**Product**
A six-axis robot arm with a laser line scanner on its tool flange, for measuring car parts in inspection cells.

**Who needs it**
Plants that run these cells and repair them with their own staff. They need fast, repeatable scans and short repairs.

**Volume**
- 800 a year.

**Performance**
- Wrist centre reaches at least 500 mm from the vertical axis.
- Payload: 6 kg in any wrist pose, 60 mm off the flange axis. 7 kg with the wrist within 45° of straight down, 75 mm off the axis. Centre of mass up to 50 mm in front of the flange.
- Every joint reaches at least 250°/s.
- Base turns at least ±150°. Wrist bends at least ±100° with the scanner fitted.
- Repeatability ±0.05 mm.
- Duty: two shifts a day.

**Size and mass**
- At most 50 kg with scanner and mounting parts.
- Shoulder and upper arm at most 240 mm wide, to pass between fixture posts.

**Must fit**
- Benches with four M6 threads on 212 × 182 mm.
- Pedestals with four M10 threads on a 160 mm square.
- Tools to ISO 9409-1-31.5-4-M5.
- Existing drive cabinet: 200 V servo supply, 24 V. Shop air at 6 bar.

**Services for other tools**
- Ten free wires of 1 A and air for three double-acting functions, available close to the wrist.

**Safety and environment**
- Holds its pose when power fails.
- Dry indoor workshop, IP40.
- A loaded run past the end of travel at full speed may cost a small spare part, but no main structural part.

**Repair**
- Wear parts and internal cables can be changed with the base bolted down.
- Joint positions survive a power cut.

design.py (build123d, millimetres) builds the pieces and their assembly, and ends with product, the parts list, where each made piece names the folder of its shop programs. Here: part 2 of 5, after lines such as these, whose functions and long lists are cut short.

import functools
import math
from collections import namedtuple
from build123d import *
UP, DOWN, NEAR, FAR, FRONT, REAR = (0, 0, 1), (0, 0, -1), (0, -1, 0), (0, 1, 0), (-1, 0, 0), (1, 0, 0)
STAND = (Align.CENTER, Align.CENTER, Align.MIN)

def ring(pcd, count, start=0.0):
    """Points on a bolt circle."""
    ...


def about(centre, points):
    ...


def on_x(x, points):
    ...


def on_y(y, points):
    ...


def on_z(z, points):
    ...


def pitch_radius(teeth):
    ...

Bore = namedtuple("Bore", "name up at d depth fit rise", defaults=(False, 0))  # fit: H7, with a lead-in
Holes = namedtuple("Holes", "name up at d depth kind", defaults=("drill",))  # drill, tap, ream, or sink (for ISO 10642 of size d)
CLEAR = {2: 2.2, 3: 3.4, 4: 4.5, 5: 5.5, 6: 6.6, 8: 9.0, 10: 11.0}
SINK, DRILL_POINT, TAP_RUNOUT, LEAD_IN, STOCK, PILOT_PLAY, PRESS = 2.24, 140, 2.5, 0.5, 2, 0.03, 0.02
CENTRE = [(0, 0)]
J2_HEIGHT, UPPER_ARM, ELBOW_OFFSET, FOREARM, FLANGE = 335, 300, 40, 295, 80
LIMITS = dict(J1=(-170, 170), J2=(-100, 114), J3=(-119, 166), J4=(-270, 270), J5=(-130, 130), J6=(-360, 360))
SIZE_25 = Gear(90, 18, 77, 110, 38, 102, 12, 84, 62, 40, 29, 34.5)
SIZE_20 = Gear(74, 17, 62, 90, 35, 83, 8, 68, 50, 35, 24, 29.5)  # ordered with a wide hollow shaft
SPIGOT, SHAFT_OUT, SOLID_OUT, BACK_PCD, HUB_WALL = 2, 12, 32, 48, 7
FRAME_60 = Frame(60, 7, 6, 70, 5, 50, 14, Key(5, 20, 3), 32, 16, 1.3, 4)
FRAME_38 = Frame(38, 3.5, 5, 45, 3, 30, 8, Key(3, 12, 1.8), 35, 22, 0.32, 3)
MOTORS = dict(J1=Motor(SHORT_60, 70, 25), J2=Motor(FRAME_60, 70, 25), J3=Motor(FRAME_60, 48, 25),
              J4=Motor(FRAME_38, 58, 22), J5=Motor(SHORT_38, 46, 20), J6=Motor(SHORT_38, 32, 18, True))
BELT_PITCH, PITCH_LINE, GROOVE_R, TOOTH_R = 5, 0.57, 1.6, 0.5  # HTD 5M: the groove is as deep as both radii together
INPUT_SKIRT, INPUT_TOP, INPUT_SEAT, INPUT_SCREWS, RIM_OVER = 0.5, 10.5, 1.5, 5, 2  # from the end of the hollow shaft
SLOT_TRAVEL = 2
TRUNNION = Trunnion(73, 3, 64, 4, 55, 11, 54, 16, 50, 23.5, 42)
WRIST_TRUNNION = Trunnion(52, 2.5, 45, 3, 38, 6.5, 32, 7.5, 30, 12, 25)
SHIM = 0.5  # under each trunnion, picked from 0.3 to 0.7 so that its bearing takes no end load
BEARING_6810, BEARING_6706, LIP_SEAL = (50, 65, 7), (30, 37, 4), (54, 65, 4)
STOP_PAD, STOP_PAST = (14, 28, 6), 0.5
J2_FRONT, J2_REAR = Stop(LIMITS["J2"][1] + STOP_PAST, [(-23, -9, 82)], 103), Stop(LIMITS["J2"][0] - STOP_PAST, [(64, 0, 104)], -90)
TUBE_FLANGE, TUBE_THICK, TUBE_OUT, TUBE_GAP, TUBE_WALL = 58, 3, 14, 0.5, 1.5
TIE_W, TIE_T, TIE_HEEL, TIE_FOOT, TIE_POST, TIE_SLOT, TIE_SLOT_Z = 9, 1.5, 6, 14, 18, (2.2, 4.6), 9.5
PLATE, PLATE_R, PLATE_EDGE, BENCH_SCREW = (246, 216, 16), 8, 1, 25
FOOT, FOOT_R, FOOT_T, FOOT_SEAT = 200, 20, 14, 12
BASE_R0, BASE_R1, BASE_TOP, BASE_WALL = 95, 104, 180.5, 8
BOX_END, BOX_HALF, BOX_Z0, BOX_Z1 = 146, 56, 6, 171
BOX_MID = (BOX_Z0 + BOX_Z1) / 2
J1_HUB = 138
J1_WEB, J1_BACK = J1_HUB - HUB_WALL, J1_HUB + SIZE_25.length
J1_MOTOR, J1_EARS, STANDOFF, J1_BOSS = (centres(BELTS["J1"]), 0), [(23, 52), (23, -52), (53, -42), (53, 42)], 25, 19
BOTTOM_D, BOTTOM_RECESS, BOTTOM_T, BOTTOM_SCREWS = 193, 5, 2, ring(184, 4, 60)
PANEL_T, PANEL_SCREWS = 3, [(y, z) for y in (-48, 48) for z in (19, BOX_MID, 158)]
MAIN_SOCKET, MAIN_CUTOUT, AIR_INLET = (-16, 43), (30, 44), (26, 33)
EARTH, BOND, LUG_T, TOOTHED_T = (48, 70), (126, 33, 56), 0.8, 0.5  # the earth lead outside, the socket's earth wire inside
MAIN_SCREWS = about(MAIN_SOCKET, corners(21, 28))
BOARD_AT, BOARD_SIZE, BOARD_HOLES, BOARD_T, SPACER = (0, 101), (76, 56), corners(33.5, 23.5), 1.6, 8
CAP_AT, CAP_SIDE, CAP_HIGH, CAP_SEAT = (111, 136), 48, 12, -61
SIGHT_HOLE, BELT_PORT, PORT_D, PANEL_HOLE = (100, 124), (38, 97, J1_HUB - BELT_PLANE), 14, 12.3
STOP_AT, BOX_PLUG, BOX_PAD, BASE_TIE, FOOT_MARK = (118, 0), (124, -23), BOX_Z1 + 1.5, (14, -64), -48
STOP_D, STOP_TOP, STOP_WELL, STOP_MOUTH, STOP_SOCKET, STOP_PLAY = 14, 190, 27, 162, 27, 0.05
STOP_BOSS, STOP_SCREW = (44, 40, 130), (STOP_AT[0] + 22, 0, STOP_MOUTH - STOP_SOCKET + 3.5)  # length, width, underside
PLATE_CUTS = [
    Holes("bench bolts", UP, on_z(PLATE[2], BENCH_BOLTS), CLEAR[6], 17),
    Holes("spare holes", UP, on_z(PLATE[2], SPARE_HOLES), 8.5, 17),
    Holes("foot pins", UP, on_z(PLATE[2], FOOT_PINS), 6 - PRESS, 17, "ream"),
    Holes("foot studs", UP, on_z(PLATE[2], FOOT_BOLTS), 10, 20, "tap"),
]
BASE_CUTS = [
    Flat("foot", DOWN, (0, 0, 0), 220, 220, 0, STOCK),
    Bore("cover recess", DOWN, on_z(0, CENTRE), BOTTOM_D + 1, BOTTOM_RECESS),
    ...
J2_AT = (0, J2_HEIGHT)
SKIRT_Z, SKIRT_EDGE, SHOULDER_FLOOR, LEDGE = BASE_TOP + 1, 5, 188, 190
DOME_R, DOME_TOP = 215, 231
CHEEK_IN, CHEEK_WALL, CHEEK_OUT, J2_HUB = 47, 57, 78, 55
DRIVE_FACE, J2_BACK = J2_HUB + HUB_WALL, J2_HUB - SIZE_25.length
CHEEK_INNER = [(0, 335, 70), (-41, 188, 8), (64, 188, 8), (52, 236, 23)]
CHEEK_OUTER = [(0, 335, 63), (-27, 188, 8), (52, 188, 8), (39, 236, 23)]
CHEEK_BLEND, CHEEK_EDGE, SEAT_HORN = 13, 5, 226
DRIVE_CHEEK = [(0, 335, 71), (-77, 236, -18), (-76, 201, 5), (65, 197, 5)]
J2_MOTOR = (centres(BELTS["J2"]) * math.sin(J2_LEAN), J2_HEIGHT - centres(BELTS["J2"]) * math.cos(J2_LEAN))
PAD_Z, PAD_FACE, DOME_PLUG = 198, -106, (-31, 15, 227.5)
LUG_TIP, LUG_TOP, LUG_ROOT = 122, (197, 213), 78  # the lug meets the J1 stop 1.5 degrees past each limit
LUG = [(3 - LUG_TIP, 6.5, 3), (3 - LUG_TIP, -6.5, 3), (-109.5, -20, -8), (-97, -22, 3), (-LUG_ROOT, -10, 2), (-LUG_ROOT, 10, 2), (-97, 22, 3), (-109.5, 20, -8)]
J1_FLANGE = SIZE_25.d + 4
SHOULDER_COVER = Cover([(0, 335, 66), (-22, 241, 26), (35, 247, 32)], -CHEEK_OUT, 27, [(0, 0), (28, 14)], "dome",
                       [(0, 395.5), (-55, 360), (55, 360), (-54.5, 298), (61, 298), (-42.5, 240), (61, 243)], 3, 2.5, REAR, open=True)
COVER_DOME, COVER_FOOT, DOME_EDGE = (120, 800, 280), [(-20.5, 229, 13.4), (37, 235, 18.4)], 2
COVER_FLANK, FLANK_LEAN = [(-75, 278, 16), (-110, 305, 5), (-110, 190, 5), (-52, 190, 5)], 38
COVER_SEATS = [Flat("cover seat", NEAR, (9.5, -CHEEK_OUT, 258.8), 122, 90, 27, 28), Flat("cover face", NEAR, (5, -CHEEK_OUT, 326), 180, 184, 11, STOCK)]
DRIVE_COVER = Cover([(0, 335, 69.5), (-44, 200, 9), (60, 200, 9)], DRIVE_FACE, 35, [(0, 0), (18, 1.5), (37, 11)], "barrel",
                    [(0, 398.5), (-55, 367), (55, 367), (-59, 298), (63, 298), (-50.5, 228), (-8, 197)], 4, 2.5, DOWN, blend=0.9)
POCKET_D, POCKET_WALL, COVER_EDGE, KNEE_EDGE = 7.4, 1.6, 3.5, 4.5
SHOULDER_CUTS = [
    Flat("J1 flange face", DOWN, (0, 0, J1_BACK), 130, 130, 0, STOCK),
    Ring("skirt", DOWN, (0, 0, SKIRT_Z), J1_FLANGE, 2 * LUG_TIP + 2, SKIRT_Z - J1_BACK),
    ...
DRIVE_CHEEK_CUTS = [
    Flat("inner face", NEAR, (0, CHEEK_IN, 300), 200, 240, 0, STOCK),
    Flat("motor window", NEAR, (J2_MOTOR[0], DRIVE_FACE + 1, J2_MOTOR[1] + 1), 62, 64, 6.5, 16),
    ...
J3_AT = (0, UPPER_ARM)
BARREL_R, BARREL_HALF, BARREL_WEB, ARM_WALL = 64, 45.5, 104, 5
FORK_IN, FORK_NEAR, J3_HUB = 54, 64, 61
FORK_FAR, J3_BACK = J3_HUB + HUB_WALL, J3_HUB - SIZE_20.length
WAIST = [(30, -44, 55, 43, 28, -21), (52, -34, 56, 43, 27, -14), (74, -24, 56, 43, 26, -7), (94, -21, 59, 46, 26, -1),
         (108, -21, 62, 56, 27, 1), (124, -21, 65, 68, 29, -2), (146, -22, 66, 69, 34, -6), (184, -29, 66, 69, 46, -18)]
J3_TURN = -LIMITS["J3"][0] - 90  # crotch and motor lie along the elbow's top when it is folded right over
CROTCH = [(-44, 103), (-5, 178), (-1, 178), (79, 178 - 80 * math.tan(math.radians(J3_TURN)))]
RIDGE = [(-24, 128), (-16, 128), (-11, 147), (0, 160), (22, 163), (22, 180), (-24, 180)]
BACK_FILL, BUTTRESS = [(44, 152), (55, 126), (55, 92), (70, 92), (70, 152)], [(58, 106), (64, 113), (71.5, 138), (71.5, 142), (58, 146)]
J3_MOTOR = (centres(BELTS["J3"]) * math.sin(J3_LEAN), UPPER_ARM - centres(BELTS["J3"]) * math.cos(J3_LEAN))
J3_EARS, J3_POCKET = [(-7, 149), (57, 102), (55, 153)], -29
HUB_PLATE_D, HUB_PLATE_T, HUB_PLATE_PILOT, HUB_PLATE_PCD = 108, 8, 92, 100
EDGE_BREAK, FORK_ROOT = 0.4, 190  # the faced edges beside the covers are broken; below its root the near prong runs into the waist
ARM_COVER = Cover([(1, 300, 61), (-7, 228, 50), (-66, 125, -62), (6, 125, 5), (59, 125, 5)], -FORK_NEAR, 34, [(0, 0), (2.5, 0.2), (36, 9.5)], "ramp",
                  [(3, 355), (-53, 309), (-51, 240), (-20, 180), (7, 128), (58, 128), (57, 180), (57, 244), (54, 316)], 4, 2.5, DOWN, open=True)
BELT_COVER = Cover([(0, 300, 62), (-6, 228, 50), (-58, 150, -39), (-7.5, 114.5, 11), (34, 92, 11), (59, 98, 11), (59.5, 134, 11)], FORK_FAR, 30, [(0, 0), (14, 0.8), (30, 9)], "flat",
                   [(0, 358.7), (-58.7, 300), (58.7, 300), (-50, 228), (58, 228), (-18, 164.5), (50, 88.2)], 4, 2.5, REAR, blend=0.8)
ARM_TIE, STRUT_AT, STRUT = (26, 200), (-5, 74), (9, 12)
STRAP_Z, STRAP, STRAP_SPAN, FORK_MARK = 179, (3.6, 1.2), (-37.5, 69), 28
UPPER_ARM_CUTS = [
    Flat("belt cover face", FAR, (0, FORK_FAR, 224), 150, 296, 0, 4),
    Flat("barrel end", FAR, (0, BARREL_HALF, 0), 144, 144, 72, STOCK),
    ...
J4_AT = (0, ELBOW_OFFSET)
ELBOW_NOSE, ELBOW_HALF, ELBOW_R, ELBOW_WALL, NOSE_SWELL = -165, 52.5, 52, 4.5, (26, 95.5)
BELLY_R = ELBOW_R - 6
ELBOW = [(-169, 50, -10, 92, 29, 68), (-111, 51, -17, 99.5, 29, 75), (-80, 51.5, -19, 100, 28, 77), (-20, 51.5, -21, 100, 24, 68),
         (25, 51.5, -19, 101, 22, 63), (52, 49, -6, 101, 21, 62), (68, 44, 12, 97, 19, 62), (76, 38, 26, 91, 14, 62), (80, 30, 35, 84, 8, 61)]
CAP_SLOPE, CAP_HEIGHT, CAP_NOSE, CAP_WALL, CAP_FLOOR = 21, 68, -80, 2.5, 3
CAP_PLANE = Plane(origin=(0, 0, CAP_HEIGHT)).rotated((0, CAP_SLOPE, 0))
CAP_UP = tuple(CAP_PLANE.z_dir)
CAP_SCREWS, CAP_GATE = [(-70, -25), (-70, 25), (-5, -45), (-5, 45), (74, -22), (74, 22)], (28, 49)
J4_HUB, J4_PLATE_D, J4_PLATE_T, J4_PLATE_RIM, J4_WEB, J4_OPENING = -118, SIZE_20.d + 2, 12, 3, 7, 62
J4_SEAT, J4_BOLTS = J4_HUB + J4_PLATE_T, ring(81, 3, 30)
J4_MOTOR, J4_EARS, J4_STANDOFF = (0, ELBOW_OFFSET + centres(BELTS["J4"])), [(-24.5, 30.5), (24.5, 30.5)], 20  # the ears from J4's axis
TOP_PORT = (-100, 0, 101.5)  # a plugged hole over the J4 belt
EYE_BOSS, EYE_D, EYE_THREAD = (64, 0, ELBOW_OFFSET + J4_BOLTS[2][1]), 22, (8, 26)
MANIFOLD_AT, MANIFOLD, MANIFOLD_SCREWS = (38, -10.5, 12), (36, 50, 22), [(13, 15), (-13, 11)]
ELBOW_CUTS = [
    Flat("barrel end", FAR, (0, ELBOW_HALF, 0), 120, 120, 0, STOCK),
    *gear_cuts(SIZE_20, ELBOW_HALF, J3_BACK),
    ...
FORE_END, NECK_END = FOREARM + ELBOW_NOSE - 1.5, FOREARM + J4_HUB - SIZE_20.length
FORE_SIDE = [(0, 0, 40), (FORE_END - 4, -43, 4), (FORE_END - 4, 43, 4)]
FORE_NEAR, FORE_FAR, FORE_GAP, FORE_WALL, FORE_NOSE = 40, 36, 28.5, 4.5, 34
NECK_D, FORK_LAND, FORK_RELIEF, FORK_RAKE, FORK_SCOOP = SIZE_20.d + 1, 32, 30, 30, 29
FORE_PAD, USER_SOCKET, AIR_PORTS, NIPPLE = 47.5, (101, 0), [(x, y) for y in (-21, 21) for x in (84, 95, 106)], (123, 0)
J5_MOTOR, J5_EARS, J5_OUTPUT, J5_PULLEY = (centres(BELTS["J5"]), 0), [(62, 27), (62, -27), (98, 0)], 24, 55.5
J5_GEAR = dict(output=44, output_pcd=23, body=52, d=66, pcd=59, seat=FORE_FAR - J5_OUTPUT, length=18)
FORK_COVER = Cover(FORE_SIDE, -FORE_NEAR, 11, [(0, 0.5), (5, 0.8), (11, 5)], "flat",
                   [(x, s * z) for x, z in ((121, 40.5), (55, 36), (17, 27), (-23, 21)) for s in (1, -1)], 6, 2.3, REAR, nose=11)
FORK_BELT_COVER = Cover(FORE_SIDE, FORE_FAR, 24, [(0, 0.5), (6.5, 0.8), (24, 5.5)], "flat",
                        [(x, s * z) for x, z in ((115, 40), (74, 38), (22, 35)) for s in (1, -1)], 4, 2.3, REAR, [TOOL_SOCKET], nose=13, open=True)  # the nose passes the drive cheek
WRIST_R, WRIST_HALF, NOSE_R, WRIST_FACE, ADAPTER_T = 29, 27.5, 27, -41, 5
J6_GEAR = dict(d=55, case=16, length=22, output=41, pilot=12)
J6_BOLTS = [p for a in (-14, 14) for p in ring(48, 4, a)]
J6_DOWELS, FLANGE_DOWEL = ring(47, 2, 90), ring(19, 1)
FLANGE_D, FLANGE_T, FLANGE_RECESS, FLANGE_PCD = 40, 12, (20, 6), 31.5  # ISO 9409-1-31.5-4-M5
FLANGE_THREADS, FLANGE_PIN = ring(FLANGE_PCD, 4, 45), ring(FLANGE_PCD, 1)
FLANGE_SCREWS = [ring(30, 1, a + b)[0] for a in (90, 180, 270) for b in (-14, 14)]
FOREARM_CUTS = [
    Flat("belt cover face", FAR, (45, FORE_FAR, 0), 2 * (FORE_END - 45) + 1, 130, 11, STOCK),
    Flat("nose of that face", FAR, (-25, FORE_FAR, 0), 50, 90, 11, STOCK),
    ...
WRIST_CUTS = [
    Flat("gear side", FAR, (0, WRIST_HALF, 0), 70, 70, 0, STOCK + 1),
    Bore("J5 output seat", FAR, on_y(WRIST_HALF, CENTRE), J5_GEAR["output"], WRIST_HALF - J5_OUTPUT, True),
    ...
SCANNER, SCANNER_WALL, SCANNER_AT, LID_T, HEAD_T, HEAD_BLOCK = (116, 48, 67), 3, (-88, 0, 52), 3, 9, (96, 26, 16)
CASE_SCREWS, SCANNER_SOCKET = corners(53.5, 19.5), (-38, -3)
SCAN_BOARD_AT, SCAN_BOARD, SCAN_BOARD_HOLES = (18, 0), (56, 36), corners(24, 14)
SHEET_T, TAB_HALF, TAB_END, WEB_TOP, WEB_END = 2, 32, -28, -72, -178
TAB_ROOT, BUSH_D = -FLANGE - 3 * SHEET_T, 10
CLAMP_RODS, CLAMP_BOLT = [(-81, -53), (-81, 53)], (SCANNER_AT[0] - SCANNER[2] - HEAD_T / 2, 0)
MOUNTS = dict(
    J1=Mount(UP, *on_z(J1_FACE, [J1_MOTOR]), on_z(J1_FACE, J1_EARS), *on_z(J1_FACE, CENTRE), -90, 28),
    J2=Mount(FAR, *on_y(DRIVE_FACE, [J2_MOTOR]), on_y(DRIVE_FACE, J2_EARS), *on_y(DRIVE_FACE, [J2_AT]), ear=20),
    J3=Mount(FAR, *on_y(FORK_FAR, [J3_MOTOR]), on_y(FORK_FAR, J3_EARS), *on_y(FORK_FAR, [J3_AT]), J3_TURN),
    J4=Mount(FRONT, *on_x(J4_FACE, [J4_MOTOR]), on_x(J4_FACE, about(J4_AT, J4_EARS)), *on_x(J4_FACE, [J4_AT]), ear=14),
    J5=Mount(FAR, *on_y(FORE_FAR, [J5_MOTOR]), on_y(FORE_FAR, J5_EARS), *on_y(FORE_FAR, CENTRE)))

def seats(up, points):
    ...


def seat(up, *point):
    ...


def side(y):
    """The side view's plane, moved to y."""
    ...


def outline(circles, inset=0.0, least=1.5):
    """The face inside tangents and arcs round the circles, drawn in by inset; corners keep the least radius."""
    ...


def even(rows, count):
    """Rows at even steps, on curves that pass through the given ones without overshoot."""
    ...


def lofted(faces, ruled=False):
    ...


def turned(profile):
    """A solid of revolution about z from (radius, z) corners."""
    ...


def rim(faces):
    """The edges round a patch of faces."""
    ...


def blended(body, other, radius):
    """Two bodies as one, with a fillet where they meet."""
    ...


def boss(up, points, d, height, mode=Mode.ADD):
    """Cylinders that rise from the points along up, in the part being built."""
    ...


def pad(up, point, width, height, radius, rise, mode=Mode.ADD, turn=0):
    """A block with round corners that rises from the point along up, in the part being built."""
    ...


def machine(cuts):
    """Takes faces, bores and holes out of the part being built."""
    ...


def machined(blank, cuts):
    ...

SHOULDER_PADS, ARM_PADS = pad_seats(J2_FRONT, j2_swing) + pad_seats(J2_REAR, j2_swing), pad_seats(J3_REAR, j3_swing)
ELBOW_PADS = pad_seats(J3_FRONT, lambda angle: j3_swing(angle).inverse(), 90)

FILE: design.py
def pad_bed(place, margin, depth, mode=Mode.ADD):
    """A block under a stop's pad, or with a negative depth the room above it, in the part being built."""
    with BuildSketch(Plane(place)) as bed:
        RectangleRounded(STOP_PAD[0] + 2 * margin, STOP_PAD[1] + 2 * margin, 3)
    extrude(bed.sketch, -depth, mode=mode)


# ================================================================ links
def make_mounting_plate():
    with BuildPart() as plate:
        pad(UP, (0, 0, 0), *PLATE[:2], PLATE_R, PLATE[2])
        chamfer(plate.faces().sort_by(Axis.Z)[-1].edges(), PLATE_EDGE)
        machine(PLATE_CUTS)
    return plate.part


@functools.cache
def base_skin():
    with BuildPart() as box:
        pad(REAR, (60, 0, BOX_MID), 2 * BOX_HALF, BOX_Z1 - BOX_Z0, 9, BOX_END + STOCK - 60)
    with BuildPart() as base:
        add(blended(turned([(0, -1), (BASE_R0 - 1, -1), (BASE_R1, BASE_TOP + STOCK), (0, BASE_TOP + STOCK)]).rotate(Axis.Z, 90), box.part, 5))
        with BuildSketch(Plane.XZ):
            with BuildLine():
                Polyline((BASE_R0 - 0.5, FOOT_T + 5), (0, FOOT_T + 5), (0, FOOT_T), (BASE_R0 + 3.5, FOOT_T))
                RadiusArc((BASE_R0 + 3.5, FOOT_T), (BASE_R0 - 0.5, FOOT_T + 5), 5)
            make_face()
        revolve(axis=Axis.Z)
        with BuildPart() as foot:
            pad(UP, (0, 0, -STOCK), FOOT, FOOT, FOOT_R, FOOT_T + STOCK)
            chamfer(foot.faces().sort_by(Axis.Z)[-1].edges(), 0.8)
        pad(NEAR, (CAP_AT[0], -50, CAP_AT[1]), CAP_SIDE + 3, CAP_SIDE + 5, 8, -50 - CAP_SEAT + STOCK)
        pad(NEAR, (CAP_AT[0] - CAP_SIDE / 2, -50, CAP_AT[1]), 30, CAP_SIDE + 5, 0, -50.5 - CAP_SEAT)  # the cap's seat runs out into the cone
        boss(UP, on_z(BOX_Z1 - 1, [STOP_AT]), STOP_WELL + 5, BOX_PAD - BOX_Z1 + 1)
        pad(DOWN, (*BOX_PLUG, BOX_PAD), 21, 20, 3, 3)
        pad(NEAR, (FOOT_MARK, 0.8 - FOOT / 2, 0), 1.2, 12, 0, 2, Mode.SUBTRACT)  # setting mark
        pad(NEAR, (0, 4 - BASE_R1, BASE_TOP - 5), 8, 13, 3, 5.5)  # zero mark
        pad(NEAR, (0, -0.7 - BASE_R1, BASE_TOP - 1), 1.2, 10, 0, 2, Mode.SUBTRACT)
    return base.part


@functools.cache
def base_room():
    """: the web carries the J1 gear, the rear box the socket and the battery board."""
    low, high = BASE_R0 - BASE_WALL, BASE_R1 - BASE_WALL
    with BuildPart() as room:
        pad(REAR, (94, 0, 130), 2 * (BOX_HALF - BASE_WALL), 66, 5, BOX_END - 106)
        boss(UP, on_z(0, CENTRE), 2 * BASE_R1 - 4, BASE_TOP, Mode.SUBTRACT)
        add(turned([(0, -20), (low, -20), (low, 18), (high - 3, J1_WEB - 4), (high - 8, J1_WEB + 1), (72, J1_WEB + 1), (69, J1_WEB - STOCK),
                    (30, J1_WEB - STOCK), (30, J1_HUB + STOCK), (42, J1_HUB + STOCK), (43, J1_HUB + 3), (high - 7, J1_HUB + 3), (high - 2, J1_HUB + 8),
                    (high, BASE_TOP + 20), (0, BASE_TOP + 20)]))
        pad(REAR, (50, 0, 70), 2 * (BOX_HALF - BASE_WALL), 112, 5, BOX_END - 62)
        pad(UP, (J1_MOTOR[0] - 1, -8, -20), 46, 62, 20, 40)  # the J1 encoder and its plugs
        pad(REAR, (120, 0, BOX_MID), 84, 134, 6, 50)
        pad(REAR, (120, *MAIN_SOCKET), 50, 64, 4, 50)
        boss(UP, on_z(J1_WEB - STANDOFF - STOCK, J1_EARS), J1_BOSS, STANDOFF + 2 * STOCK, Mode.SUBTRACT)
        pad(UP, (STOP_SCREW[0] - STOP_BOSS[0] / 2, 0, STOP_BOSS[2]), *STOP_BOSS[:2], 4, BOX_Z1 - STOP_BOSS[2], Mode.SUBTRACT)
        boss(FRONT, [(BOND[0] + STOCK, *BOND[1:])], 12, 16, Mode.SUBTRACT)
        pad(FRONT, (BOND[0] - 1, BOND[1] + 10, BOND[2]), 20, 8, 0, 13, Mode.SUBTRACT)
    return room.part


def cast_base():
    with BuildPart() as base:
        add(base_skin())
        add(base_room(), mode=Mode.SUBTRACT)
    return base.part


def make_base():
    return machined(cast_base(), BASE_CUTS)


def dome(wall=0, floor=SKIRT_Z - STOCK):
    r = DOME_R - wall
    with BuildPart() as body:
        with BuildSketch(Plane.XZ):
            with BuildLine():
                edge = (math.sqrt(r * r - (floor - DOME_TOP + DOME_R) ** 2), floor)
                Polyline((0, DOME_TOP - wall), (0, floor), edge)
                RadiusArc((0, DOME_TOP - wall), edge, r)
            make_face()
        revolve(axis=Axis.Z)
    return body.part


def banded(body, wall=0):
    """A body cut back to the skirt's round band, with the edge above the band rounded."""
    with BuildPart() as cut:
        add(body)
        Cylinder(BASE_R1 - wall, 2 * J2_HEIGHT, rotation=(0, 0, 180), align=STAND, mode=Mode.INTERSECT)
        band = [f for f in cut.faces().filter_by(GeomType.CYLINDER) if all(abs(math.hypot(v.X, v.Y) - BASE_R1 + wall) < 0.01 for v in f.vertices())]
        fillet([e for e in rim(band) if e.geom_type != GeomType.LINE and (e @ 0.5).Z > LEDGE], SKIRT_EDGE)
    return cut.part


def skirt(wall=0, floor=SKIRT_Z):
    """The shoulder's round skirt with its dome, or the room under it."""
    return banded(dome(wall, floor), wall)


@functools.cache
def shoulder_skin():
    with BuildPart() as shoulder:
        cheek = lofted([side(-CHEEK_IN) * outline(CHEEK_INNER), side(-BASE_R1 - STOCK) * outline(CHEEK_OUTER)], True)
        cheek = cheek.fillet(CHEEK_EDGE, rim(cheek.faces().filter_by(Plane.XZ)))
        add(banded(blended(dome(floor=150), cheek, CHEEK_BLEND)))
        pad(DOWN, (0, 0, SKIRT_Z - STOCK), 220, 220, 0, 40, Mode.SUBTRACT)
        for cut in COVER_SEATS:
            pad(NEAR, Vector(cut.at) - (0, STOCK, 0), cut.width - 2 * STOCK, cut.height - 2 * STOCK, cut.radius - STOCK, 30, Mode.SUBTRACT)
        pad(NEAR, (0, -CHEEK_OUT - STOCK, SEAT_HORN + 30), 160, 60, 0, 30, Mode.SUBTRACT)  # the seat's corners end blunt
        with BuildPart(mode=Mode.PRIVATE) as transport_pad:
            pad(NEAR, (0, -85, PAD_Z), 44, 17, 8, -85 - PAD_FACE + STOCK)
        add(blended(shoulder.part, transport_pad.part, 2.5), mode=Mode.REPLACE)
        pad(FAR, (J2_MOTOR[0], -CHEEK_IN - 4, J2_MOTOR[1] + 1), 73, 75, 18, 110)  # hump over the J2 motor
        pad(FAR, (0, 26, 235), 26, 44, 7, 30)  # boss for the cheek's bolts
        pad(FAR, (0, CHEEK_IN + STOCK, LEDGE + 99.5), 220, 200, 0, 60, Mode.SUBTRACT)
        boss(DOWN, on_z(SKIRT_Z, CENTRE), J1_FLANGE + 2 * STOCK, SKIRT_Z - J1_BACK + STOCK)
        with BuildPart() as lug:
            with BuildSketch(Plane.XZ):
                Polygon((-LUG_ROOT, SKIRT_Z - STOCK), (-LUG_ROOT, LUG_TOP[1]), (-LUG_TIP - 1, LUG_TOP[0]), (-LUG_TIP - 1, SKIRT_Z - STOCK), align=None)
            extrude(amount=30, both=True)
            extrude(outline(LUG), LUG_TOP[1], dir=UP, mode=Mode.INTERSECT)
        pad(NEAR, (0, 4 - BASE_R1, SKIRT_Z + 5.5), 8, 10, 2, 5.5)  # zero mark
        pad(NEAR, (0, -0.7 - BASE_R1, SKIRT_Z + 2), 1.2, 8, 0, 2, Mode.SUBTRACT)
        for place in SHOULDER_PADS:
            pad_bed(place, 1.5, 58)
    return shoulder.part


@functools.cache
def shoulder_room():
    """: the cable's way from J1 into the cheek, and the J2 motor's tunnel."""
    with BuildPart() as room:
        add(skirt(6, SHOULDER_FLOOR))
        pad(UP, (0, -22, SKIRT_Z), 200, 96, 0, 60, Mode.INTERSECT)
        pad(UP, (-BASE_R1, 0, SKIRT_Z), 2 * (BASE_R1 - LUG_ROOT), 30, 8, 60, Mode.SUBTRACT)  # backs the lug
        boss(UP, on_z(J1_BACK - 20, CENTRE), SIZE_25.spigot - 2 * STOCK, 34)
        pad(FAR, (J2_MOTOR[0], -61, J2_MOTOR[1] + 1), 63, 65, 13, 130)
        extrude(side(-CHEEK_WALL - STOCK) * outline(SHOULDER_COVER.outline, 11), 40, dir=NEAR)
        pad(NEAR, (-14, -53, 222), 44, 56, 10, 16)
        boss(NEAR, on_y(-40, [J2_AT]), TRUNNION.pilot - 2 * STOCK, 25)
    return room.part


def cast_shoulder():
    with BuildPart() as shoulder:
        add(shoulder_skin())
        add(shoulder_room(), mode=Mode.SUBTRACT)
    return shoulder.part


def make_shoulder():
    return machined(cast_shoulder(), SHOULDER_CUTS)


def cast_drive_cheek():
    inner, outer = CHEEK_IN - STOCK, DRIVE_FACE + STOCK
    with BuildPart() as cheek:
        add(skirt())
        add(lofted([side(inner) * outline(DRIVE_CHEEK), side(outer) * outline(DRIVE_CHEEK, 1.5)], True))
        with BuildSketch(Plane.YZ):
            Polygon((inner, LEDGE + 0.4), (outer, LEDGE + 0.9), (outer, 420), (inner, 420), align=None)
        extrude(amount=110, both=True, mode=Mode.INTERSECT)
        with Locations(seat(FAR, 0, inner, J2_HEIGHT)):
            add(turned([(0, 0), (28, 0), (29, outer - inner), (0, outer - inner)]), mode=Mode.SUBTRACT)
    return cheek.part


def make_drive_cheek():
    return machined(cast_drive_cheek(), DRIVE_CHEEK_CUTS)


def waist(wall=0):
    def section(z, front, rear, half, face, bevel):
        row = [(front + 14, -face + 6, 14), (bevel + 5, -half + 10, 10), (rear - 7, -half + 7, 7)]
        return Plane.XY.offset(z) * outline(row + [(x, -y, r) for x, y, r in row[::-1]], wall)
    return lofted([section(*row) for row in even(WAIST, 16)])


def fork_gap(wall=0):
    with BuildPart() as gap:
        with BuildSketch(side(FORK_IN + 4 * wall)):
            Polygon(*[(x + wall * (x < CROTCH[2][0]) * 0.6, z - wall) for x, z in CROTCH], (90, 380), (-90, 380), (-90, CROTCH[0][1]), align=None)
        extrude(amount=2 * (FORK_IN + 4 * wall), dir=NEAR)
    return gap.part


@functools.cache
def upper_arm_skin():
    with BuildPart() as arm:
        add(blended(Cylinder(BARREL_R, 4 * BARREL_HALF, rotation=(90, 0, -90), mode=Mode.PRIVATE), waist(), 10))
        for up in (NEAR, FAR):
            boss(up, [Vector(up) * (BARREL_HALF + STOCK)], 2 * BARREL_R + 14, 2 * BARREL_HALF, Mode.SUBTRACT)
        add(lofted([side(-50) * outline(ARM_COVER.outline, -1.5), side(-FORK_NEAR - STOCK) * outline(ARM_COVER.outline, -0.4)], True))
        add(lofted([side(40) * outline(BELT_COVER.outline, -0.2), side(FORK_FAR + STOCK) * outline(BELT_COVER.outline, -0.5)], True))
        add(fork_gap(), mode=Mode.SUBTRACT)
        pad(FAR, (0, -FORK_NEAR - STOCK, 150), 200, 500, 0, FORK_NEAR + FORK_FAR + 2 * STOCK, Mode.INTERSECT)
        pad(FRONT, J2_REAR.at[0], STOP_PAD[1] + 30, STOP_PAD[0] + 6, 5, 9)  # strikes J2's rear pad
        with BuildSketch(Plane.XZ):
            Polygon(*BUTTRESS, align=None)
        extrude(amount=STOP_PAD[1] + 5, both=True)
        boss(NEAR, on_y(BARREL_HALF + STOCK, CENTRE), 2 * BARREL_R + 2.4, 5 + STOCK)  # bead at the barrel's end
        pad(NEAR, (0, -40, BARREL_R + 8), 8, 12, 2, 4.5)  # zero marks
        pad(NEAR, (0, -43.7, BARREL_R + 7), 1.2, 10, 0, 2, Mode.SUBTRACT)
        (x, z, r), out = ARM_COVER.outline[0], Vector(UP).rotate(Axis.Y, FORK_MARK)
        pad(out, Vector(x, -(FORK_IN + FORK_NEAR) / 2, z) + out * (r - 1), 7, 7, 1.5, 3.5)
        for place in ARM_PADS:
            pad_bed(place, 1.5, 4)
    return arm.part


@functools.cache
def upper_arm_room():
    """: the barrel holds the J2 gear, the waist the J3 motor."""
    with BuildPart() as room:
        add(waist(ARM_WALL))
        add(fork_gap(ARM_WALL - 1), mode=Mode.SUBTRACT)
        pad(FAR, (0, -FORK_IN - 1, 150), 200, 300, 0, 2 * FORK_IN, Mode.INTERSECT)
        boss(FAR, on_y(J2_BACK - 10, CENTRE), 2 * BARREL_R - 4, 60, Mode.SUBTRACT)
        boss(NEAR, on_y(-BARREL_HALF + 15, CENTRE), BARREL_WEB, 30, Mode.SUBTRACT)
        for fill, half in ((RIDGE, FORK_NEAR), (BACK_FILL, STOP_PAD[1] + 5)):
            with BuildSketch(Plane.XZ):
                Polygon(*fill, align=None)
            extrude(amount=half, both=True, mode=Mode.SUBTRACT)
        pad(REAR, (-40, *STRUT_AT), *STRUT, 4, 100, Mode.SUBTRACT)  # backs J2's front stop, and the harness is tied to it
        with Locations(seat(FAR, 0, 0, 0)):
            add(barrel_room(SIZE_25, BARREL_HALF, J2_BACK, BARREL_R - 6))
        pad(NEAR, (31, -FORK_IN - 0.5, 136), 38, 27, 13, 30)
        pad(FAR, (J3_MOTOR[0], J3_POCKET, J3_MOTOR[1]), FRAME_60.side - STOCK, FRAME_60.side - STOCK, 18, 115, turn=J3_TURN)
        boss(NEAR, on_y(-45, [J3_AT]), TRUNNION.pilot - 2 * STOCK, 40)
        boss(FAR, on_y(45, [J3_AT]), HUB_PLATE_PILOT - 2 * STOCK, 45)
    return room.part


def barrel_room(gear, half, back, r):
    """The cored room along a joint's axis: bearing seat, hollow, pilot and gear recess."""
    seat_r, pilot_r, recess_r = BEARING_6810[1] / 2 - 4, gear.spigot / 2 - STOCK, gear.d / 2 + 1 - STOCK
    return turned([(0, -half - 20), (seat_r, -half - 20), (seat_r, -half + 15), (r - 4, -half + 15), (r, -half + 19), (r, back - 14), (r - 4, back - 10),
                   (pilot_r, back - 10), (pilot_r, back + STOCK), (recess_r, back + STOCK), (recess_r, half + 20), (0, half + 20)])


def cast_upper_arm():
    with BuildPart() as arm:
        add(upper_arm_skin())
        add(upper_arm_room(), mode=Mode.SUBTRACT)
    return arm.part


def make_upper_arm():
    with BuildPart() as arm:
        add(machined(cast_upper_arm(), UPPER_ARM_CUTS))
        near, *_, far = arm.faces().filter_by(Plane.XZ).sort_by(Axis.Y)
        chamfer([*far.outer_wire().edges(), *(e for e in near.outer_wire().edges() if e.center().Z > FORK_ROOT)], EDGE_BREAK)
    return arm.part


@functools.cache
def elbow_form(wall=0):
    """One loft for the elbow housing and its cap; with a wall, the room inside."""
    def section(x, half, bottom, top, flat, shoulder):
        row = [(half - 16, bottom + 16, 16), (half - 20 - 0.026 * (shoulder - bottom - 16), shoulder, 20), (flat, top - 10, 10)]
        back = wall * max(0, (x - 30) / (ELBOW[-1][0] - 30)) ** 2
        return Plane.YZ.offset(x - back) * outline(row + [(-y, z, r) for y, z, r in row[::-1]], wall - 0.6 * back)
    return lofted([section(*row) for row in even(ELBOW, 24)])


@functools.cache
def elbow_skin():
    with BuildPart() as elbow:
        add(elbow_form())
        boss(REAR, [(ELBOW[0][0], 0, NOSE_SWELL[1] - NOSE_SWELL[0])], 2 * NOSE_SWELL[0], 40)
        pad(FRONT, (ELBOW_NOSE - STOCK, *J4_AT), 200, 200, 0, 20, Mode.SUBTRACT)
        for place in ELBOW_PADS:
            pad_bed(place, 2.5, -12, Mode.SUBTRACT)
        pad(CAP_UP, CAP_PLANE.from_local_coords((CAP_NOSE + 100, 0, STOCK)), 200, 140, 0, 90, Mode.SUBTRACT)
        boss(FAR, on_y(-ELBOW_HALF - STOCK, CENTRE), 2 * ELBOW_R, 2 * (ELBOW_HALF + STOCK))
        with Locations(TOP_PORT):
            add(turned([(0, -4), (11.5, -4), (11.5, -2.4), (9, -1.3), (7.6, 0), (7.4, STOCK), (0, STOCK)]))
        boss(FRONT, [Vector(EYE_BOSS) + (STOCK, 0, 0)], EYE_D, 22)
    return elbow.part


@functools.cache
def elbow_room():
    """: room for the J3 and J4 gears, the J4 motor and the valves."""
    with BuildPart() as room:
        add(elbow_form(ELBOW_WALL))
        pad(FRONT, (J4_SEAT + J4_WEB + STOCK, *J4_AT), 200, 200, 0, 90, Mode.SUBTRACT)
        boss(FRONT, on_x(J4_SEAT - STOCK, [J4_AT]), J4_PLATE_D - 2 * STOCK, 80)
        boss(REAR, on_x(J4_HUB, [J4_AT]), J4_OPENING, 30)
        pad(REAR, (J4_SEAT - STOCK - 1, 0, ELBOW_OFFSET + J4_EARS[1][1]), 2 * J4_EARS[1][0] + 16, 15, 7, 20)  # ways for the spacers and the motor
        pad(REAR, (J4_SEAT - STOCK - 1, *J4_MOTOR), FRAME_38.side + 3, FRAME_38.side + SLOT_TRAVEL + 1, 4.5, 44)
        boss(FAR, on_y(J3_BACK - 10, CENTRE), 2 * ELBOW_R - 2, 50, Mode.SUBTRACT)
        boss(NEAR, on_y(-ELBOW_HALF + 15, CENTRE), BEARING_6810[1] + 12, 30, Mode.SUBTRACT)
        boss(FRONT, [EYE_BOSS], EYE_D, 28, Mode.SUBTRACT)
        for u, y in CAP_SCREWS:  # the front bosses run on to the web, which feeds them
            out = (-18, 0) if u < -50 else (4, 0) if u > 50 else (0, math.copysign(4, y))
            pad(CAP_UP, CAP_PLANE.from_local_coords((u + out[0], y + out[1], -13)), 10 + 2 * abs(out[0]), 10 + 2 * abs(out[1]), 4.5, 18, Mode.SUBTRACT)
        pad(CAP_UP, CAP_PLANE.from_local_coords((CAP_NOSE + 10, 0, -6)), 20, 39, 0, 14)
        pad(DOWN, (*MANIFOLD_AT[:2], MANIFOLD_AT[2] + STOCK), 16, 76, 0, 40, Mode.SUBTRACT)
        with Locations(seat(FAR, 0, 0, 0)):
            add(barrel_room(SIZE_20, ELBOW_HALF, J3_BACK, 40))
        belly = [(0, 15 - ELBOW_HALF), (36, 15 - ELBOW_HALF), (BELLY_R, 25 - ELBOW_HALF), (BELLY_R, J3_BACK - 22), (36, J3_BACK - 12), (0, J3_BACK - 12)]
        add((seat(FAR, 0, 0, 0) * turned(belly)).split(Plane.XY.offset(-EYE_D / 2 - 1), Keep.BOTTOM))  # thins the barrel's underside
        pad(DOWN, Vector(MANIFOLD_AT) + (7.5, 13.75, STOCK), 53, 13.5, 4, 15, Mode.SUBTRACT)  # shelf for the manifold's screws
        boss(FRONT, [Vector(EYE_BOSS) - (EYE_THREAD[1] - 4, 0, 0)], 10, 30)  # way for the driver
    return room.part


def cast_elbow_housing():
    with BuildPart() as elbow:
        add(elbow_skin())
        add(elbow_room(), mode=Mode.SUBTRACT)
    return elbow.part


def make_elbow_housing():
    return machined(cast_elbow_housing(), ELBOW_CUTS)


def wrist_gap(wall=0):
    """The wedge in which the wrist swings, with a scoop for its nose at each end of J5."""
    nose, rake = FORE_NOSE + wall / math.cos(math.radians(FORK_RAKE)), 60 * math.tan(math.radians(FORK_RAKE))
    with BuildPart() as gap:
        with BuildSketch(side(FORK_RELIEF + wall)):
            Polygon((-60, -60), (nose + rake, -60), (nose, 0), (nose + rake, 60), (-60, 60), align=None)
        extrude(amount=2 * (FORK_RELIEF + wall), dir=NEAR)
        for end in LIMITS["J5"]:
            with Locations(Rot(0, -90 - end, 0) * Rot(0, 0, 90)):
                Cylinder(FORK_SCOOP + wall, 110, align=STAND)
    return gap.part


@functools.cache
def forearm_skin():
    with BuildPart() as forearm:
        raw = [(x + STOCK * (x > 0), z, r) for x, z, r in FORE_SIDE]
        add(lofted([side(y) * outline(raw, inset) for y, inset in ((-FORE_NEAR - STOCK, 0.3), (-2, -0.4), (FORE_FAR + STOCK, 0.3))], True))
        with BuildPart(mode=Mode.SUBTRACT):
            add(wrist_gap())
            for up in (NEAR, FAR):
                pad(up, Vector(FORK_LAND - 50, 0) + Vector(up) * (FORE_GAP - STOCK), 100, 130, 0, 10, Mode.SUBTRACT)
        with Locations(seat(REAR, FORE_END, 0, 0)):
            r, length = NECK_D / 2 + STOCK, NECK_END + STOCK - FORE_END
            add(turned([(0, -1.5), (r - 3, -1.5), (r, 1.5), (r, length), (0, length)]))
        pad(UP, (102, 0, 40), 50, 56, 5, FORE_PAD + STOCK - 40)
    return forearm.part

@functools.cache
def forearm_room():
    """: room for the J5 motor and the ends of wires and hoses."""
    with BuildPart() as room:
        extrude(side(FORE_GAP) * outline(FORE_SIDE, FORE_WALL + 1, 4), FORE_GAP + 31, dir=NEAR)
        add(wrist_gap(FORE_WALL - 1), mode=Mode.SUBTRACT)
        boss(REAR, on_x(FORE_END - 15, CENTRE), 56, 45)
        pad(NEAR, (83, -25, 0), 67, 54, 9, 35)
        pad(FAR, (J5_MOTOR[0], 20, 0), 38, 37, 5, 35)
        boss(NEAR, on_y(-20, CENTRE), WRIST_TRUNNION.pilot - 2 * STOCK, 40)
        boss(FAR, on_y(20, CENTRE), J5_GEAR["body"] - 2 * STOCK, 35)
    return room.part


def cast_forearm():
    with BuildPart() as forearm:
        add(forearm_skin())
        add(forearm_room(), mode=Mode.SUBTRACT)
    return forearm.part


def make_forearm():
    return machined(cast_forearm(), FOREARM_CUTS)


def cast_wrist_body():
    half, nose = WRIST_HALF + STOCK, STOCK - WRIST_FACE
    with BuildPart() as wrist:
        boss(FAR, on_y(-half - 2, CENTRE), 2 * WRIST_R, 2 * half + 4)
        boss(FRONT, on_x(0, CENTRE), 2 * NOSE_R, nose + 2)
        with BuildSketch():  # draft on the three faces that are machined
            Rectangle(2 * nose + 1.6, 2 * half + 1.6)
        extrude(amount=40, both=True, taper=2, mode=Mode.INTERSECT)
    return wrist.part


def make_wrist_body():
    return machined(cast_wrist_body(), WRIST_CUTS)


# ================================================================ covers
def domed_form(cover, wall=0):
    """The shoulder cover's outer body, or with a wall the room inside it."""
    (across, along, level), (high, inset), (u, v, r) = COVER_DOME, cover.steps[-1], cover.outline[0]
    lean, face = math.radians(FLANK_LEAN), cover.seam - cover.depth
    with BuildPart() as form:
        add(lofted([side(cover.seam) * outline(cover.outline, wall), side(cover.seam - high) * outline([(u, v, r - inset), *COVER_FOOT], wall)], True))
        add(lofted([side(cover.seam - h) * outline(COVER_FLANK, -h * math.tan(lean) - wall / math.cos(lean)) for h in (0, high)], True), mode=Mode.SUBTRACT)
        with BuildSketch(Plane((0, face + along, level)).rotated((10, 0, 0))):
            with Locations((0, across - along)):
                Circle(across - wall)
        revolve(axis=Axis((0, face + along, level), FRONT), revolution_arc=20, mode=Mode.INTERSECT)
        fillet(rim([min(form.faces(), key=lambda f: f.center().Y)]), DOME_EDGE)
    return form.part


def cover_form(cover, wall=0):
    """A side cover's outer body, or with a wall the room inside it."""
    if cover.crown == "dome":
        return domed_form(cover, wall)
    way = math.copysign(1, cover.seam)
    (_, i0), (h1, i1), (h2, i2) = cover.steps
    lean = (i2 - i1) / (h2 - h1)
    knee = wall * math.tan(math.atan(lean + cover.nose / (h2 - h1)) / 2)
    (u, v, r), *others = cover.outline
    rows = [cover.outline, cover.outline, [(u, v, r - cover.nose), *others]]
    steps = [(0, i0 + wall), (h1 - knee, i1 + wall), (h2 - wall, i2 + wall * (math.hypot(1, lean) - lean))]
    top = cover.seam + way * (cover.depth - wall)
    with BuildPart() as form:
        add(lofted([side(cover.seam + way * h) * outline(row, inset, 4 - wall) for row, (h, inset) in zip(rows, steps)], True))
        if cover.crown == "barrel":
            with Locations((0, top - way * (330 - wall), 300)):
                Cylinder(330 - wall, 300, mode=Mode.INTERSECT)
        elif cover.crown == "ramp":
            ramp = [(cover.seam - cover.depth + 80, 190, 80), (cover.seam + 20, 100, 10), (90, 100, 10), (90, 400, 10), (cover.seam - cover.depth + 10, 400, 10)]
            extrude(Plane.YZ * outline(ramp, wall), 100, both=True, mode=Mode.INTERSECT)
        fillet(rim([f for f in form.faces() if f.normal_at().Y * way > (0.99 if cover.nose else 0.7)]), COVER_EDGE - wall)
        if cover.nose:
            fillet([e for e in form.edges() if all(abs((e @ t).Y - cover.seam - way * (h1 - knee)) < 0.01 for t in (0, 1))], KNEE_EDGE - wall)
    return form.part


def drafted(d, floor, top, reach):
    """A round or, with a reach along +x, long body that widens from floor to top."""
    if not reach:
        return turned([(0, floor), (d / 2, floor), (d / 2 + 0.02 * (top - floor), top), (0, top)])
    return lofted([Plane.XY.offset(z) * outline([(0, 0, d / 2), (reach, 0, d / 2)], 0.02 * (floor - z)) for z in (floor, top)], True)


def moulded_sides(outer, room, places, floor, rise, reach=0):
    """What the cavity forms and what the core forms of a cover that M3 screws hold; with a reach, their pockets are open toward +x of each place."""
    pocket, post = drafted(POCKET_D, floor, floor + rise, reach), drafted(POCKET_D + 2 * POCKET_WALL, -1, floor + rise, reach)
    with BuildPart() as outside:
        add(outer)
        with Locations(*places):
            add(pocket, mode=Mode.SUBTRACT)
            Cone(CLEAR[3] / 2, CLEAR[3] / 2 + 0.1, floor, align=STAND, mode=Mode.SUBTRACT)
    with BuildPart() as inside:
        add(room)
        with Locations(*places):
            add(post, mode=Mode.SUBTRACT)
    return outside.part, inside.part


def cover_seats(cover, lift=0):
    """Where its screws stand, with x toward the nearest edge."""
    way, edge = math.copysign(1, cover.seam), (side(cover.seam) * outline(cover.outline)).outer_wire()
    return [Plane(Vector(p) + (0, way * lift, 0), x_dir=edge.closest_points(p)[0] - p, z_dir=(0, way, 0)).location for p in on_y(cover.seam, cover.screws)]


def cover_sides(cover):
    with BuildPart() as outer:
        add(cover_form(cover))
        for place in seats(FAR, on_y(cover.seam + cover.depth - cover.wall, cover.ports)):  # for an M12 socket
            with Locations(place):
                Cone(6.15, 6.25, cover.wall + 1, align=STAND, mode=Mode.SUBTRACT)
    outside, inside = moulded_sides(outer.part, cover_form(cover, cover.wall), cover_seats(cover), cover.seat, cover.depth, (POCKET_D + 3) * cover.open)
    if cover.blend:
        posts = [f for f in inside.faces().filter_by(GeomType.CONE) if any(math.hypot(f.center().X - x, f.center().Z - z) < POCKET_D - 0.9 for x, z in cover.screws)]
        inside = inside.fillet(cover.blend, [e for e in rim(posts) if abs((e @ 0.5).Y - cover.seam) > 0.01])
    return outside, inside


def shell(outside, inside):
    with BuildPart() as cover:
        add(outside)
        add(inside, mode=Mode.SUBTRACT)
    return cover.part


def make_shoulder_cover():
    return shell(*cover_sides(SHOULDER_COVER))


def make_shoulder_belt_cover():
    return shell(*cover_sides(DRIVE_COVER))


def make_arm_cover():
    return shell(*cover_sides(ARM_COVER))


def make_arm_belt_cover():
    return shell(*cover_sides(BELT_COVER))


def make_fork_cover():
    return shell(*cover_sides(FORK_COVER))


def make_fork_belt_cover():
    return shell(*cover_sides(FORK_BELT_COVER))


def elbow_cap_sides():
    """The cap is drawn with its rim on z = 0."""
    level, forms = CAP_PLANE.location.inverse(), []
    for wall in (0, CAP_WALL):
        with BuildPart() as form:
            add(level * elbow_form(wall))
            pad(UP, (CAP_NOSE + 100, 0, 0), 200, 140, 0, 90, Mode.INTERSECT)
            blank = turned([(0, -3), (24.4 - wall / 3, -3), (14 - wall / 3, 5), (0, 5)])  # for a lamp
            add(blended(form.part, level * Pos(24, 0, 99.5 - wall) * blank.fillet(KNEE_EDGE - wall, blank.edges().sort_by(Axis.Z)[-1:]), 2 + wall), mode=Mode.REPLACE)
        forms.append(form.part)
    sides = []
    for form, wall in zip(moulded_sides(*forms, seats(UP, on_z(0, CAP_SCREWS)), CAP_FLOOR, 60), (0, 1.8)):
        with BuildPart() as scooped:
            add(form)
            for x, y in CAP_SCREWS[2:4]:  # the side screws stand in open scoops
                for rise, length, width in ((0, 10, POCKET_D + 0.6), (40, 40, POCKET_D + 2.4)):
                    with BuildSketch(Plane((x, y + math.copysign(5, y), rise + (-1 if wall else CAP_FLOOR)))):
                        SlotCenterToCenter(length, width + 2 * wall, 90)
                loft(mode=Mode.SUBTRACT)
        sides.append(scooped.part)
    return sides


def make_elbow_cap():
    return shell(*elbow_cap_sides())


def inspection_cap_sides():
    forms, sink = [], SINK * 5 / 2
    for wall in (0, 2.2):
        with BuildPart() as form:
            with BuildSketch():
                RectangleRounded(CAP_SIDE - 2 * wall, CAP_SIDE - 2 * wall, 7 - wall)
            extrude(amount=CAP_HIGH - wall, taper=3)
            fillet(form.faces().sort_by(Axis.Z)[-1].edges(), 3.2 - wall)
            r = CLEAR[5] / 2 + wall
            add(turned([(0, 0), (r, 0), (r + 0.2, CAP_HIGH - 2.65 - wall / 2), (r + sink - CLEAR[5] / 2, CAP_HIGH - wall / 2), (0, CAP_HIGH)]), mode=Mode.SUBTRACT)
        forms.append(form.part)
    return forms


def make_inspection_cap():
    """Closes the hole through which the J1 belt is looked at for wear"""
    return shell(*inspection_cap_sides())


# outer and inner: (radius, z) corners with z rising; cuts follow on the mill.
Round = namedtuple("Round", "outer inner cuts")


def round_blank(piece):
    return turned(piece.outer + piece.inner[::-1])


def round_piece(piece, teeth=0):
    with BuildPart() as body:
        add(round_blank(piece))
        if teeth:
            with BuildSketch(Plane.XY.offset(INPUT_SKIRT)):
                Circle(tip_radius(teeth) + 1)
                add(toothed(teeth), mode=Mode.SUBTRACT)
            extrude(amount=INPUT_TOP, mode=Mode.SUBTRACT)
        machine(piece.cuts)
    return body.part


def tip_radius(teeth):
    return round(pitch_radius(teeth) - PITCH_LINE, 2)


def groove_centres(teeth):
    """Centres of the groove on +x and of the rounded tooth corners on its -y and +y sides."""
    root = Vector(tip_radius(teeth) - TOOTH_R, 0)
    apart = math.degrees(2 * math.asin((GROOVE_R + TOOTH_R) / 2 / root.X))
    return root, root.rotate(Axis.Z, -apart), root.rotate(Axis.Z, apart)


def toothed(teeth):
    """A pulley's outline, with a tooth on +x: round grooves whose flanks flare into rounded tips."""
    (root, *shoulders), tip, step = groove_centres(teeth), tip_radius(teeth), 360 / teeth
    tops, flanks = [c.normalized() * tip for c in shoulders], [root + (c - root).normalized() * GROOVE_R for c in shoulders]
    edges = [Edge.make_three_point_arc(a, c + (a + b - c * 2).normalized() * TOOTH_R, b) for a, b, c in zip(tops, flanks, shoulders)]
    edges += [Edge.make_three_point_arc(flanks[0], root - (GROOVE_R, 0), flanks[1]),
              Edge.make_three_point_arc(tops[1], Vector(tip, 0).rotate(Axis.Z, step / 2), tops[0].rotate(Axis.Z, step))]
    return Face(Wire([edge.rotate(Axis.Z, (k + 0.5) * step) for k in range(teeth) for edge in edges]))


def input_pulley(gear, teeth):
    tip, r, shaft = tip_radius(teeth), gear.bore / 2, gear.shaft / 2
    return Round([(tip, -INPUT_SEAT), (tip, INPUT_TOP - 0.3), (tip - 0.3, INPUT_TOP)],
                 [(shaft + 0.3, -INPUT_SEAT), (shaft, 0.3 - INPUT_SEAT), (shaft, 0), (r, 0), (r, INPUT_TOP)],
                 [Holes("screws", UP, on_z(INPUT_TOP, ring(gear.shaft_pcd, INPUT_SCREWS)), CLEAR[3], INPUT_TOP + 0.5)])


def make_input_pulley_30t():
    return round_piece(input_pulley(SIZE_25, 30), 30)


def make_input_pulley_25t():
    return round_piece(input_pulley(SIZE_20, 25), 25)


def trunnion(t):
    r, pilot, journal = t.bore / 2, (t.pilot - PILOT_PLAY) / 2, t.seat / 2 + 0.005  # k5 in the bearing
    return Round([(journal - LEAD_IN, -t.length), (journal, LEAD_IN - t.length), (journal, -t.shoulder), (t.neck / 2 - 0.3, -t.shoulder), (t.neck / 2, 0.6 - t.shoulder),
                  (t.neck / 2, -t.pilot_length), (pilot, 1 - t.pilot_length), (pilot, 0), (t.flange / 2, 0), (t.flange / 2, t.thick)],
                 [(r + 1, -t.length), (r, 1 - t.length), (r, t.thick - 4), (r + 1, t.thick - 1.5), (r + 3, t.thick)],
                 [Holes("screws", UP, on_z(t.thick, ring(t.pcd, 4, 45)), CLEAR[t.screw], t.thick + 0.5)])


def make_trunnion():
    return round_piece(trunnion(TRUNNION))


def make_wrist_trunnion():
    return round_piece(trunnion(WRIST_TRUNNION))


def cable_tube(gear):
    """Keeps the harness off the fast hollow shaft; its bore is coated with PTFE and flared at both ends."""
    r, end = gear.bore / 2 - TUBE_GAP, -(SPIGOT + gear.length + SHAFT_OUT + INPUT_TOP + TUBE_OUT)
    bore = r - TUBE_WALL
    return Round([(r, end), (r, 0), (TUBE_FLANGE / 2, 0), (TUBE_FLANGE / 2, TUBE_THICK)],
                 [(bore + 0.5, end), (bore, end + 2), (bore, 0), (bore + 0.6, 1.8), (bore + 2, TUBE_THICK)],
                 [Holes("screws", UP, on_z(TUBE_THICK, ring(BACK_PCD, 4)), CLEAR[4], TUBE_THICK + 0.5)])


def make_j1_cable_tube():
    return round_piece(cable_tube(SIZE_25))


def make_j4_cable_tube():
    return round_piece(cable_tube(SIZE_20))


def hub_plate():
    pilot, hub, end = (HUB_PLATE_PILOT - PILOT_PLAY) / 2, SIZE_20.hub / 2, -HUB_PLATE_T - 4
    return Round([(pilot - LEAD_IN, end), (pilot, end + LEAD_IN), (pilot, -HUB_PLATE_T), (HUB_PLATE_D / 2, -HUB_PLATE_T), (HUB_PLATE_D / 2, 0)],
                 [(hub + LEAD_IN, end), (hub, end + LEAD_IN), (hub, -HUB_WALL), (19, -HUB_WALL), (19, 0)],
                 [Holes("hub screws", UP, on_z(0, ring(SIZE_20.hub_pcd, 8, 22.5)), CLEAR[4], HUB_WALL + 0.5),
                  Holes("arm screws", UP, on_z(0, ring(HUB_PLATE_PCD, 8, 22.5)), CLEAR[4], HUB_PLATE_T + 0.5)])


def make_j3_hub_plate():
    return round_piece(hub_plate())


def j4_hub_plate():
    r, hub, bore = (J4_PLATE_D - PILOT_PLAY) / 2, SIZE_20.hub / 2, 22
    screws = on_z(J4_PLATE_T, ring(SIZE_20.hub_pcd, 8, 22.5))
    return Round([(r, -J4_PLATE_RIM), (r, J4_PLATE_T - 1), (r - 1, J4_PLATE_T)],
                 [(hub + LEAD_IN, -J4_PLATE_RIM), (hub, LEAD_IN - J4_PLATE_RIM), (hub, 0), (bore, 0), (bore, J4_PLATE_T)],
                 [Bore("screw heads", UP, screws, 8, J4_PLATE_T - HUB_WALL), Holes("hub screws", UP, screws, CLEAR[4], J4_PLATE_T + 0.5),
                  Holes("web screws", UP, on_z(J4_PLATE_T, J4_BOLTS), 5, 10.5, "tap"), Holes("standoffs", UP, on_z(J4_PLATE_T, J4_EARS), 4, 8, "tap")])


def make_j4_hub_plate():
    return round_piece(j4_hub_plate())


def j6_adapter():
    r = FRAME_38.pilot / 2
    return Round([(NOSE_R, 0), (NOSE_R, ADAPTER_T)], [(r + 0.3, 0), (r, 0.3), (r, ADAPTER_T - 0.3), (r + 0.3, ADAPTER_T)],
                 [Holes("gear screws", UP, on_z(ADAPTER_T, J6_BOLTS), CLEAR[3], ADAPTER_T + 0.5),
                  Holes("dowels", UP, on_z(ADAPTER_T, J6_DOWELS), 3 + PILOT_PLAY, ADAPTER_T + 1, "ream"),
                  Holes("motor screws", UP, on_z(ADAPTER_T, ring(FRAME_38.pcd, 4, 45)), 3, ADAPTER_T + 1, "tap")])


def make_j6_adapter():
    return round_piece(j6_adapter())


def tool_flange():
    r, pilot, recess = FLANGE_D / 2 - 0.01, (J6_GEAR["pilot"] - PILOT_PLAY) / 2, FLANGE_RECESS[0] / 2  # 40 h8 and 20 H7
    return Round([(pilot - 0.3, -FLANGE_T - SPIGOT), (pilot, 0.3 - FLANGE_T - SPIGOT), (pilot, -FLANGE_T), (r, -FLANGE_T), (r, -LEAD_IN), (r - LEAD_IN, 0)],
                 [(3, -FLANGE_T - SPIGOT), (3, -FLANGE_RECESS[1]), (recess, -FLANGE_RECESS[1]), (recess, -LEAD_IN), (recess + LEAD_IN, 0)],
                 [Holes("screws", UP, on_z(0, FLANGE_SCREWS), CLEAR[3], FLANGE_T + 0.5), Bore("screw heads", UP, on_z(0, FLANGE_SCREWS), 6, 4),
                  Holes("tool threads", UP, on_z(0, FLANGE_THREADS), 5, 8, "tap"), Holes("tool pin", UP, on_z(0, FLANGE_PIN), 5, 7, "ream"),
                  Holes("dowel", DOWN, on_z(-FLANGE_T, FLANGE_DOWEL), 3 - PRESS, 3.5, "ream")])


def make_tool_flange():
    return round_piece(tool_flange())


def j1_stop():
    r, length = (STOP_D - STOP_PLAY) / 2, STOP_TOP - STOP_MOUTH + STOP_SOCKET
    return Round([(r - LEAD_IN, 0), (r, LEAD_IN), (r, length - 1), (r - 1, length)], [(0, 0), (0, length)], [])


def make_j1_stop():
    return round_piece(j1_stop())


def centring_bush():
    """Sits in the flange's recess and centres the scanner's bracket."""
    r, nose, end = (FLANGE_RECESS[0] - PILOT_PLAY) / 2, (BUSH_D - PILOT_PLAY) / 2, -FLANGE_RECESS[1]
    return Round([(r - LEAD_IN, end), (r, end + LEAD_IN), (r, -0.1), (nose, -0.1), (nose, SHEET_T), (nose - LEAD_IN, SHEET_T + LEAD_IN)], [(3, end), (3, SHEET_T + LEAD_IN)], [])


def make_centring_bush():
    return round_piece(centring_bush())


# ================================================================ sheet pieces
def motor_plate_blank(axis):
    """: the slots lie along the belt, to tension it."""
    mount, frame = MOUNTS[axis], MOTORS[axis].frame
    plane = Plane(seat(mount.up, *mount.at) * Rot(0, 0, mount.turn))
    pull, reach = plane.to_local_coords(Vector(mount.toward)), (frame.side - mount.ear) / 2 - 1.5
    ears = [plane.to_local_coords(Vector(p)) for p in mount.ears]
    with BuildSketch() as blank:
        RectangleRounded(frame.side, frame.side, frame.corner - 1)
        for ear in ears:
            SlotCenterPoint((ear + Vector(max(-reach, min(reach, ear.X)), max(-reach, min(reach, ear.Y)))) / 2, ear, mount.ear)
        Circle(frame.pilot / 2 + 0.15, mode=Mode.SUBTRACT)
        with Locations(*ears):
            SlotCenterToCenter(SLOT_TRAVEL, CLEAR[4], rotation=math.degrees(math.atan2(pull.Y, pull.X)), mode=Mode.SUBTRACT)
    return blank.sketch, frame.plate, [Holes("motor screws", UP, on_z(frame.plate, ring(frame.pcd, 4, 45)), frame.screw, frame.plate + 2, "tap")]


def bottom_cover_blank():
    with BuildSketch() as blank:
        Circle(BOTTOM_D / 2)
        with Locations(*BOTTOM_SCREWS, BASE_TIE):
            Circle(CLEAR[4] / 2, mode=Mode.SUBTRACT)
    return blank.sketch, BOTTOM_T, []


def shim_blank(t):
    with BuildSketch() as blank:
        Circle(t.flange / 2)
        Circle(t.pilot / 2 + 0.3, mode=Mode.SUBTRACT)
        with Locations(*ring(t.pcd, 4, 45)):
            Circle(CLEAR[t.screw] / 2, mode=Mode.SUBTRACT)
    return blank.sketch, SHIM, []


def connector_panel_blank():
    with BuildSketch() as blank:
        with Locations((0, BOX_MID)):
            RectangleRounded(2 * BOX_HALF - 1, BOX_Z1 - BOX_Z0 - 1, 9)
        with Locations(*PANEL_SCREWS, EARTH):
            Circle(CLEAR[4] / 2, mode=Mode.SUBTRACT)
        with Locations(MAIN_SOCKET):
            RectangleRounded(*MAIN_CUTOUT, 3, mode=Mode.SUBTRACT)
        with Locations(AIR_INLET):
            Circle(PANEL_HOLE / 2, mode=Mode.SUBTRACT)
    return blank.sketch, PANEL_T, [Holes("socket and spacers", UP, on_z(PANEL_T, MAIN_SCREWS + about(BOARD_AT, BOARD_HOLES)), 3, PANEL_T + 2, "tap")]


def scanner_lid_blank():
    with BuildSketch() as blank:
        RectangleRounded(*SCANNER[:2], 2)
        with Locations(SCANNER_SOCKET):
            Circle(PANEL_HOLE / 2, mode=Mode.SUBTRACT)
    return blank.sketch, LID_T, [Holes("case screws", DOWN, on_z(0, CASE_SCREWS), 3, LID_T + 1, "sink"),
                                 Holes("spacers", DOWN, on_z(0, about(SCAN_BOARD_AT, SCAN_BOARD_HOLES)), 3, LID_T + 1, "tap")]


def clamp_plate_blank():
    top, end = CLAMP_RODS[0][0] + 5, CLAMP_BOLT[0] - HEAD_T / 2
    with BuildSketch() as blank:
        with Locations(((top + end) / 2, 0)):
            RectangleRounded(top - end, SCANNER[0], 2)
        with Locations((end, 27)):
            RectangleRounded(18, 30, 2, mode=Mode.SUBTRACT)
        with Locations(*CLAMP_RODS, CLAMP_BOLT):
            Circle(CLEAR[4] / 2, mode=Mode.SUBTRACT)
    return blank.sketch, SHEET_T, []


def cut_sheet(blank, thickness, cuts):
    with BuildPart() as piece:
        extrude(blank, thickness, dir=UP)
        machine(cuts)
    return piece.part


def make_j1_motor_plate():
    return cut_sheet(*motor_plate_blank("J1"))


def make_j2_motor_plate():
    return cut_sheet(*motor_plate_blank("J2"))


def make_j3_motor_plate():
    return cut_sheet(*motor_plate_blank("J3"))


def make_j4_motor_plate():
    return cut_sheet(*motor_plate_blank("J4"))


def make_j5_motor_plate():
    return cut_sheet(*motor_plate_blank("J5"))


def make_bottom_cover():
    return cut_sheet(*bottom_cover_blank())


def make_trunnion_shim():
    return cut_sheet(*shim_blank(TRUNNION))


def make_wrist_shim():
    return cut_sheet(*shim_blank(WRIST_TRUNNION))


def make_connector_panel():
    return cut_sheet(*connector_panel_blank())


def make_scanner_lid():
    return cut_sheet(*scanner_lid_blank())


def make_clamp_plate():
    return cut_sheet(*clamp_plate_blank())


def angle(foot, leg, t, width):
    """A sheet bent square with an inner radius of t; the outer corner is the origin, the foot runs to -x, the leg to +z."""
    with BuildPart() as piece:
        with BuildSketch(Plane.XZ) as section:
            Polygon((0, 0), (0, leg), (-t, leg), (-t, t), (-foot, t), (-foot, 0), align=None)
            fillet(section.vertices().sort_by_distance((-t, t, 0))[0], t)
            fillet(section.vertices().sort_by_distance((0, 0, 0))[0], 2 * t)
        extrude(amount=width / 2, both=True)
    return piece.part


def tie_angle(foot):
    """: the harness is tied along its leg, or across it through the slot."""
    with BuildPart() as body:
        with Locations((foot, 0, 0)):
            add(angle(foot + TIE_HEEL, TIE_POST, TIE_T, TIE_W))
        Cylinder(CLEAR[4] / 2, 2 * TIE_T, mode=Mode.SUBTRACT)
        with Locations((foot, 0, TIE_SLOT_Z)):
            Box(3 * TIE_T, TIE_SLOT[1], TIE_SLOT[0], mode=Mode.SUBTRACT)
    return body.part


def make_tie_post():
    return tie_angle(TIE_FOOT)
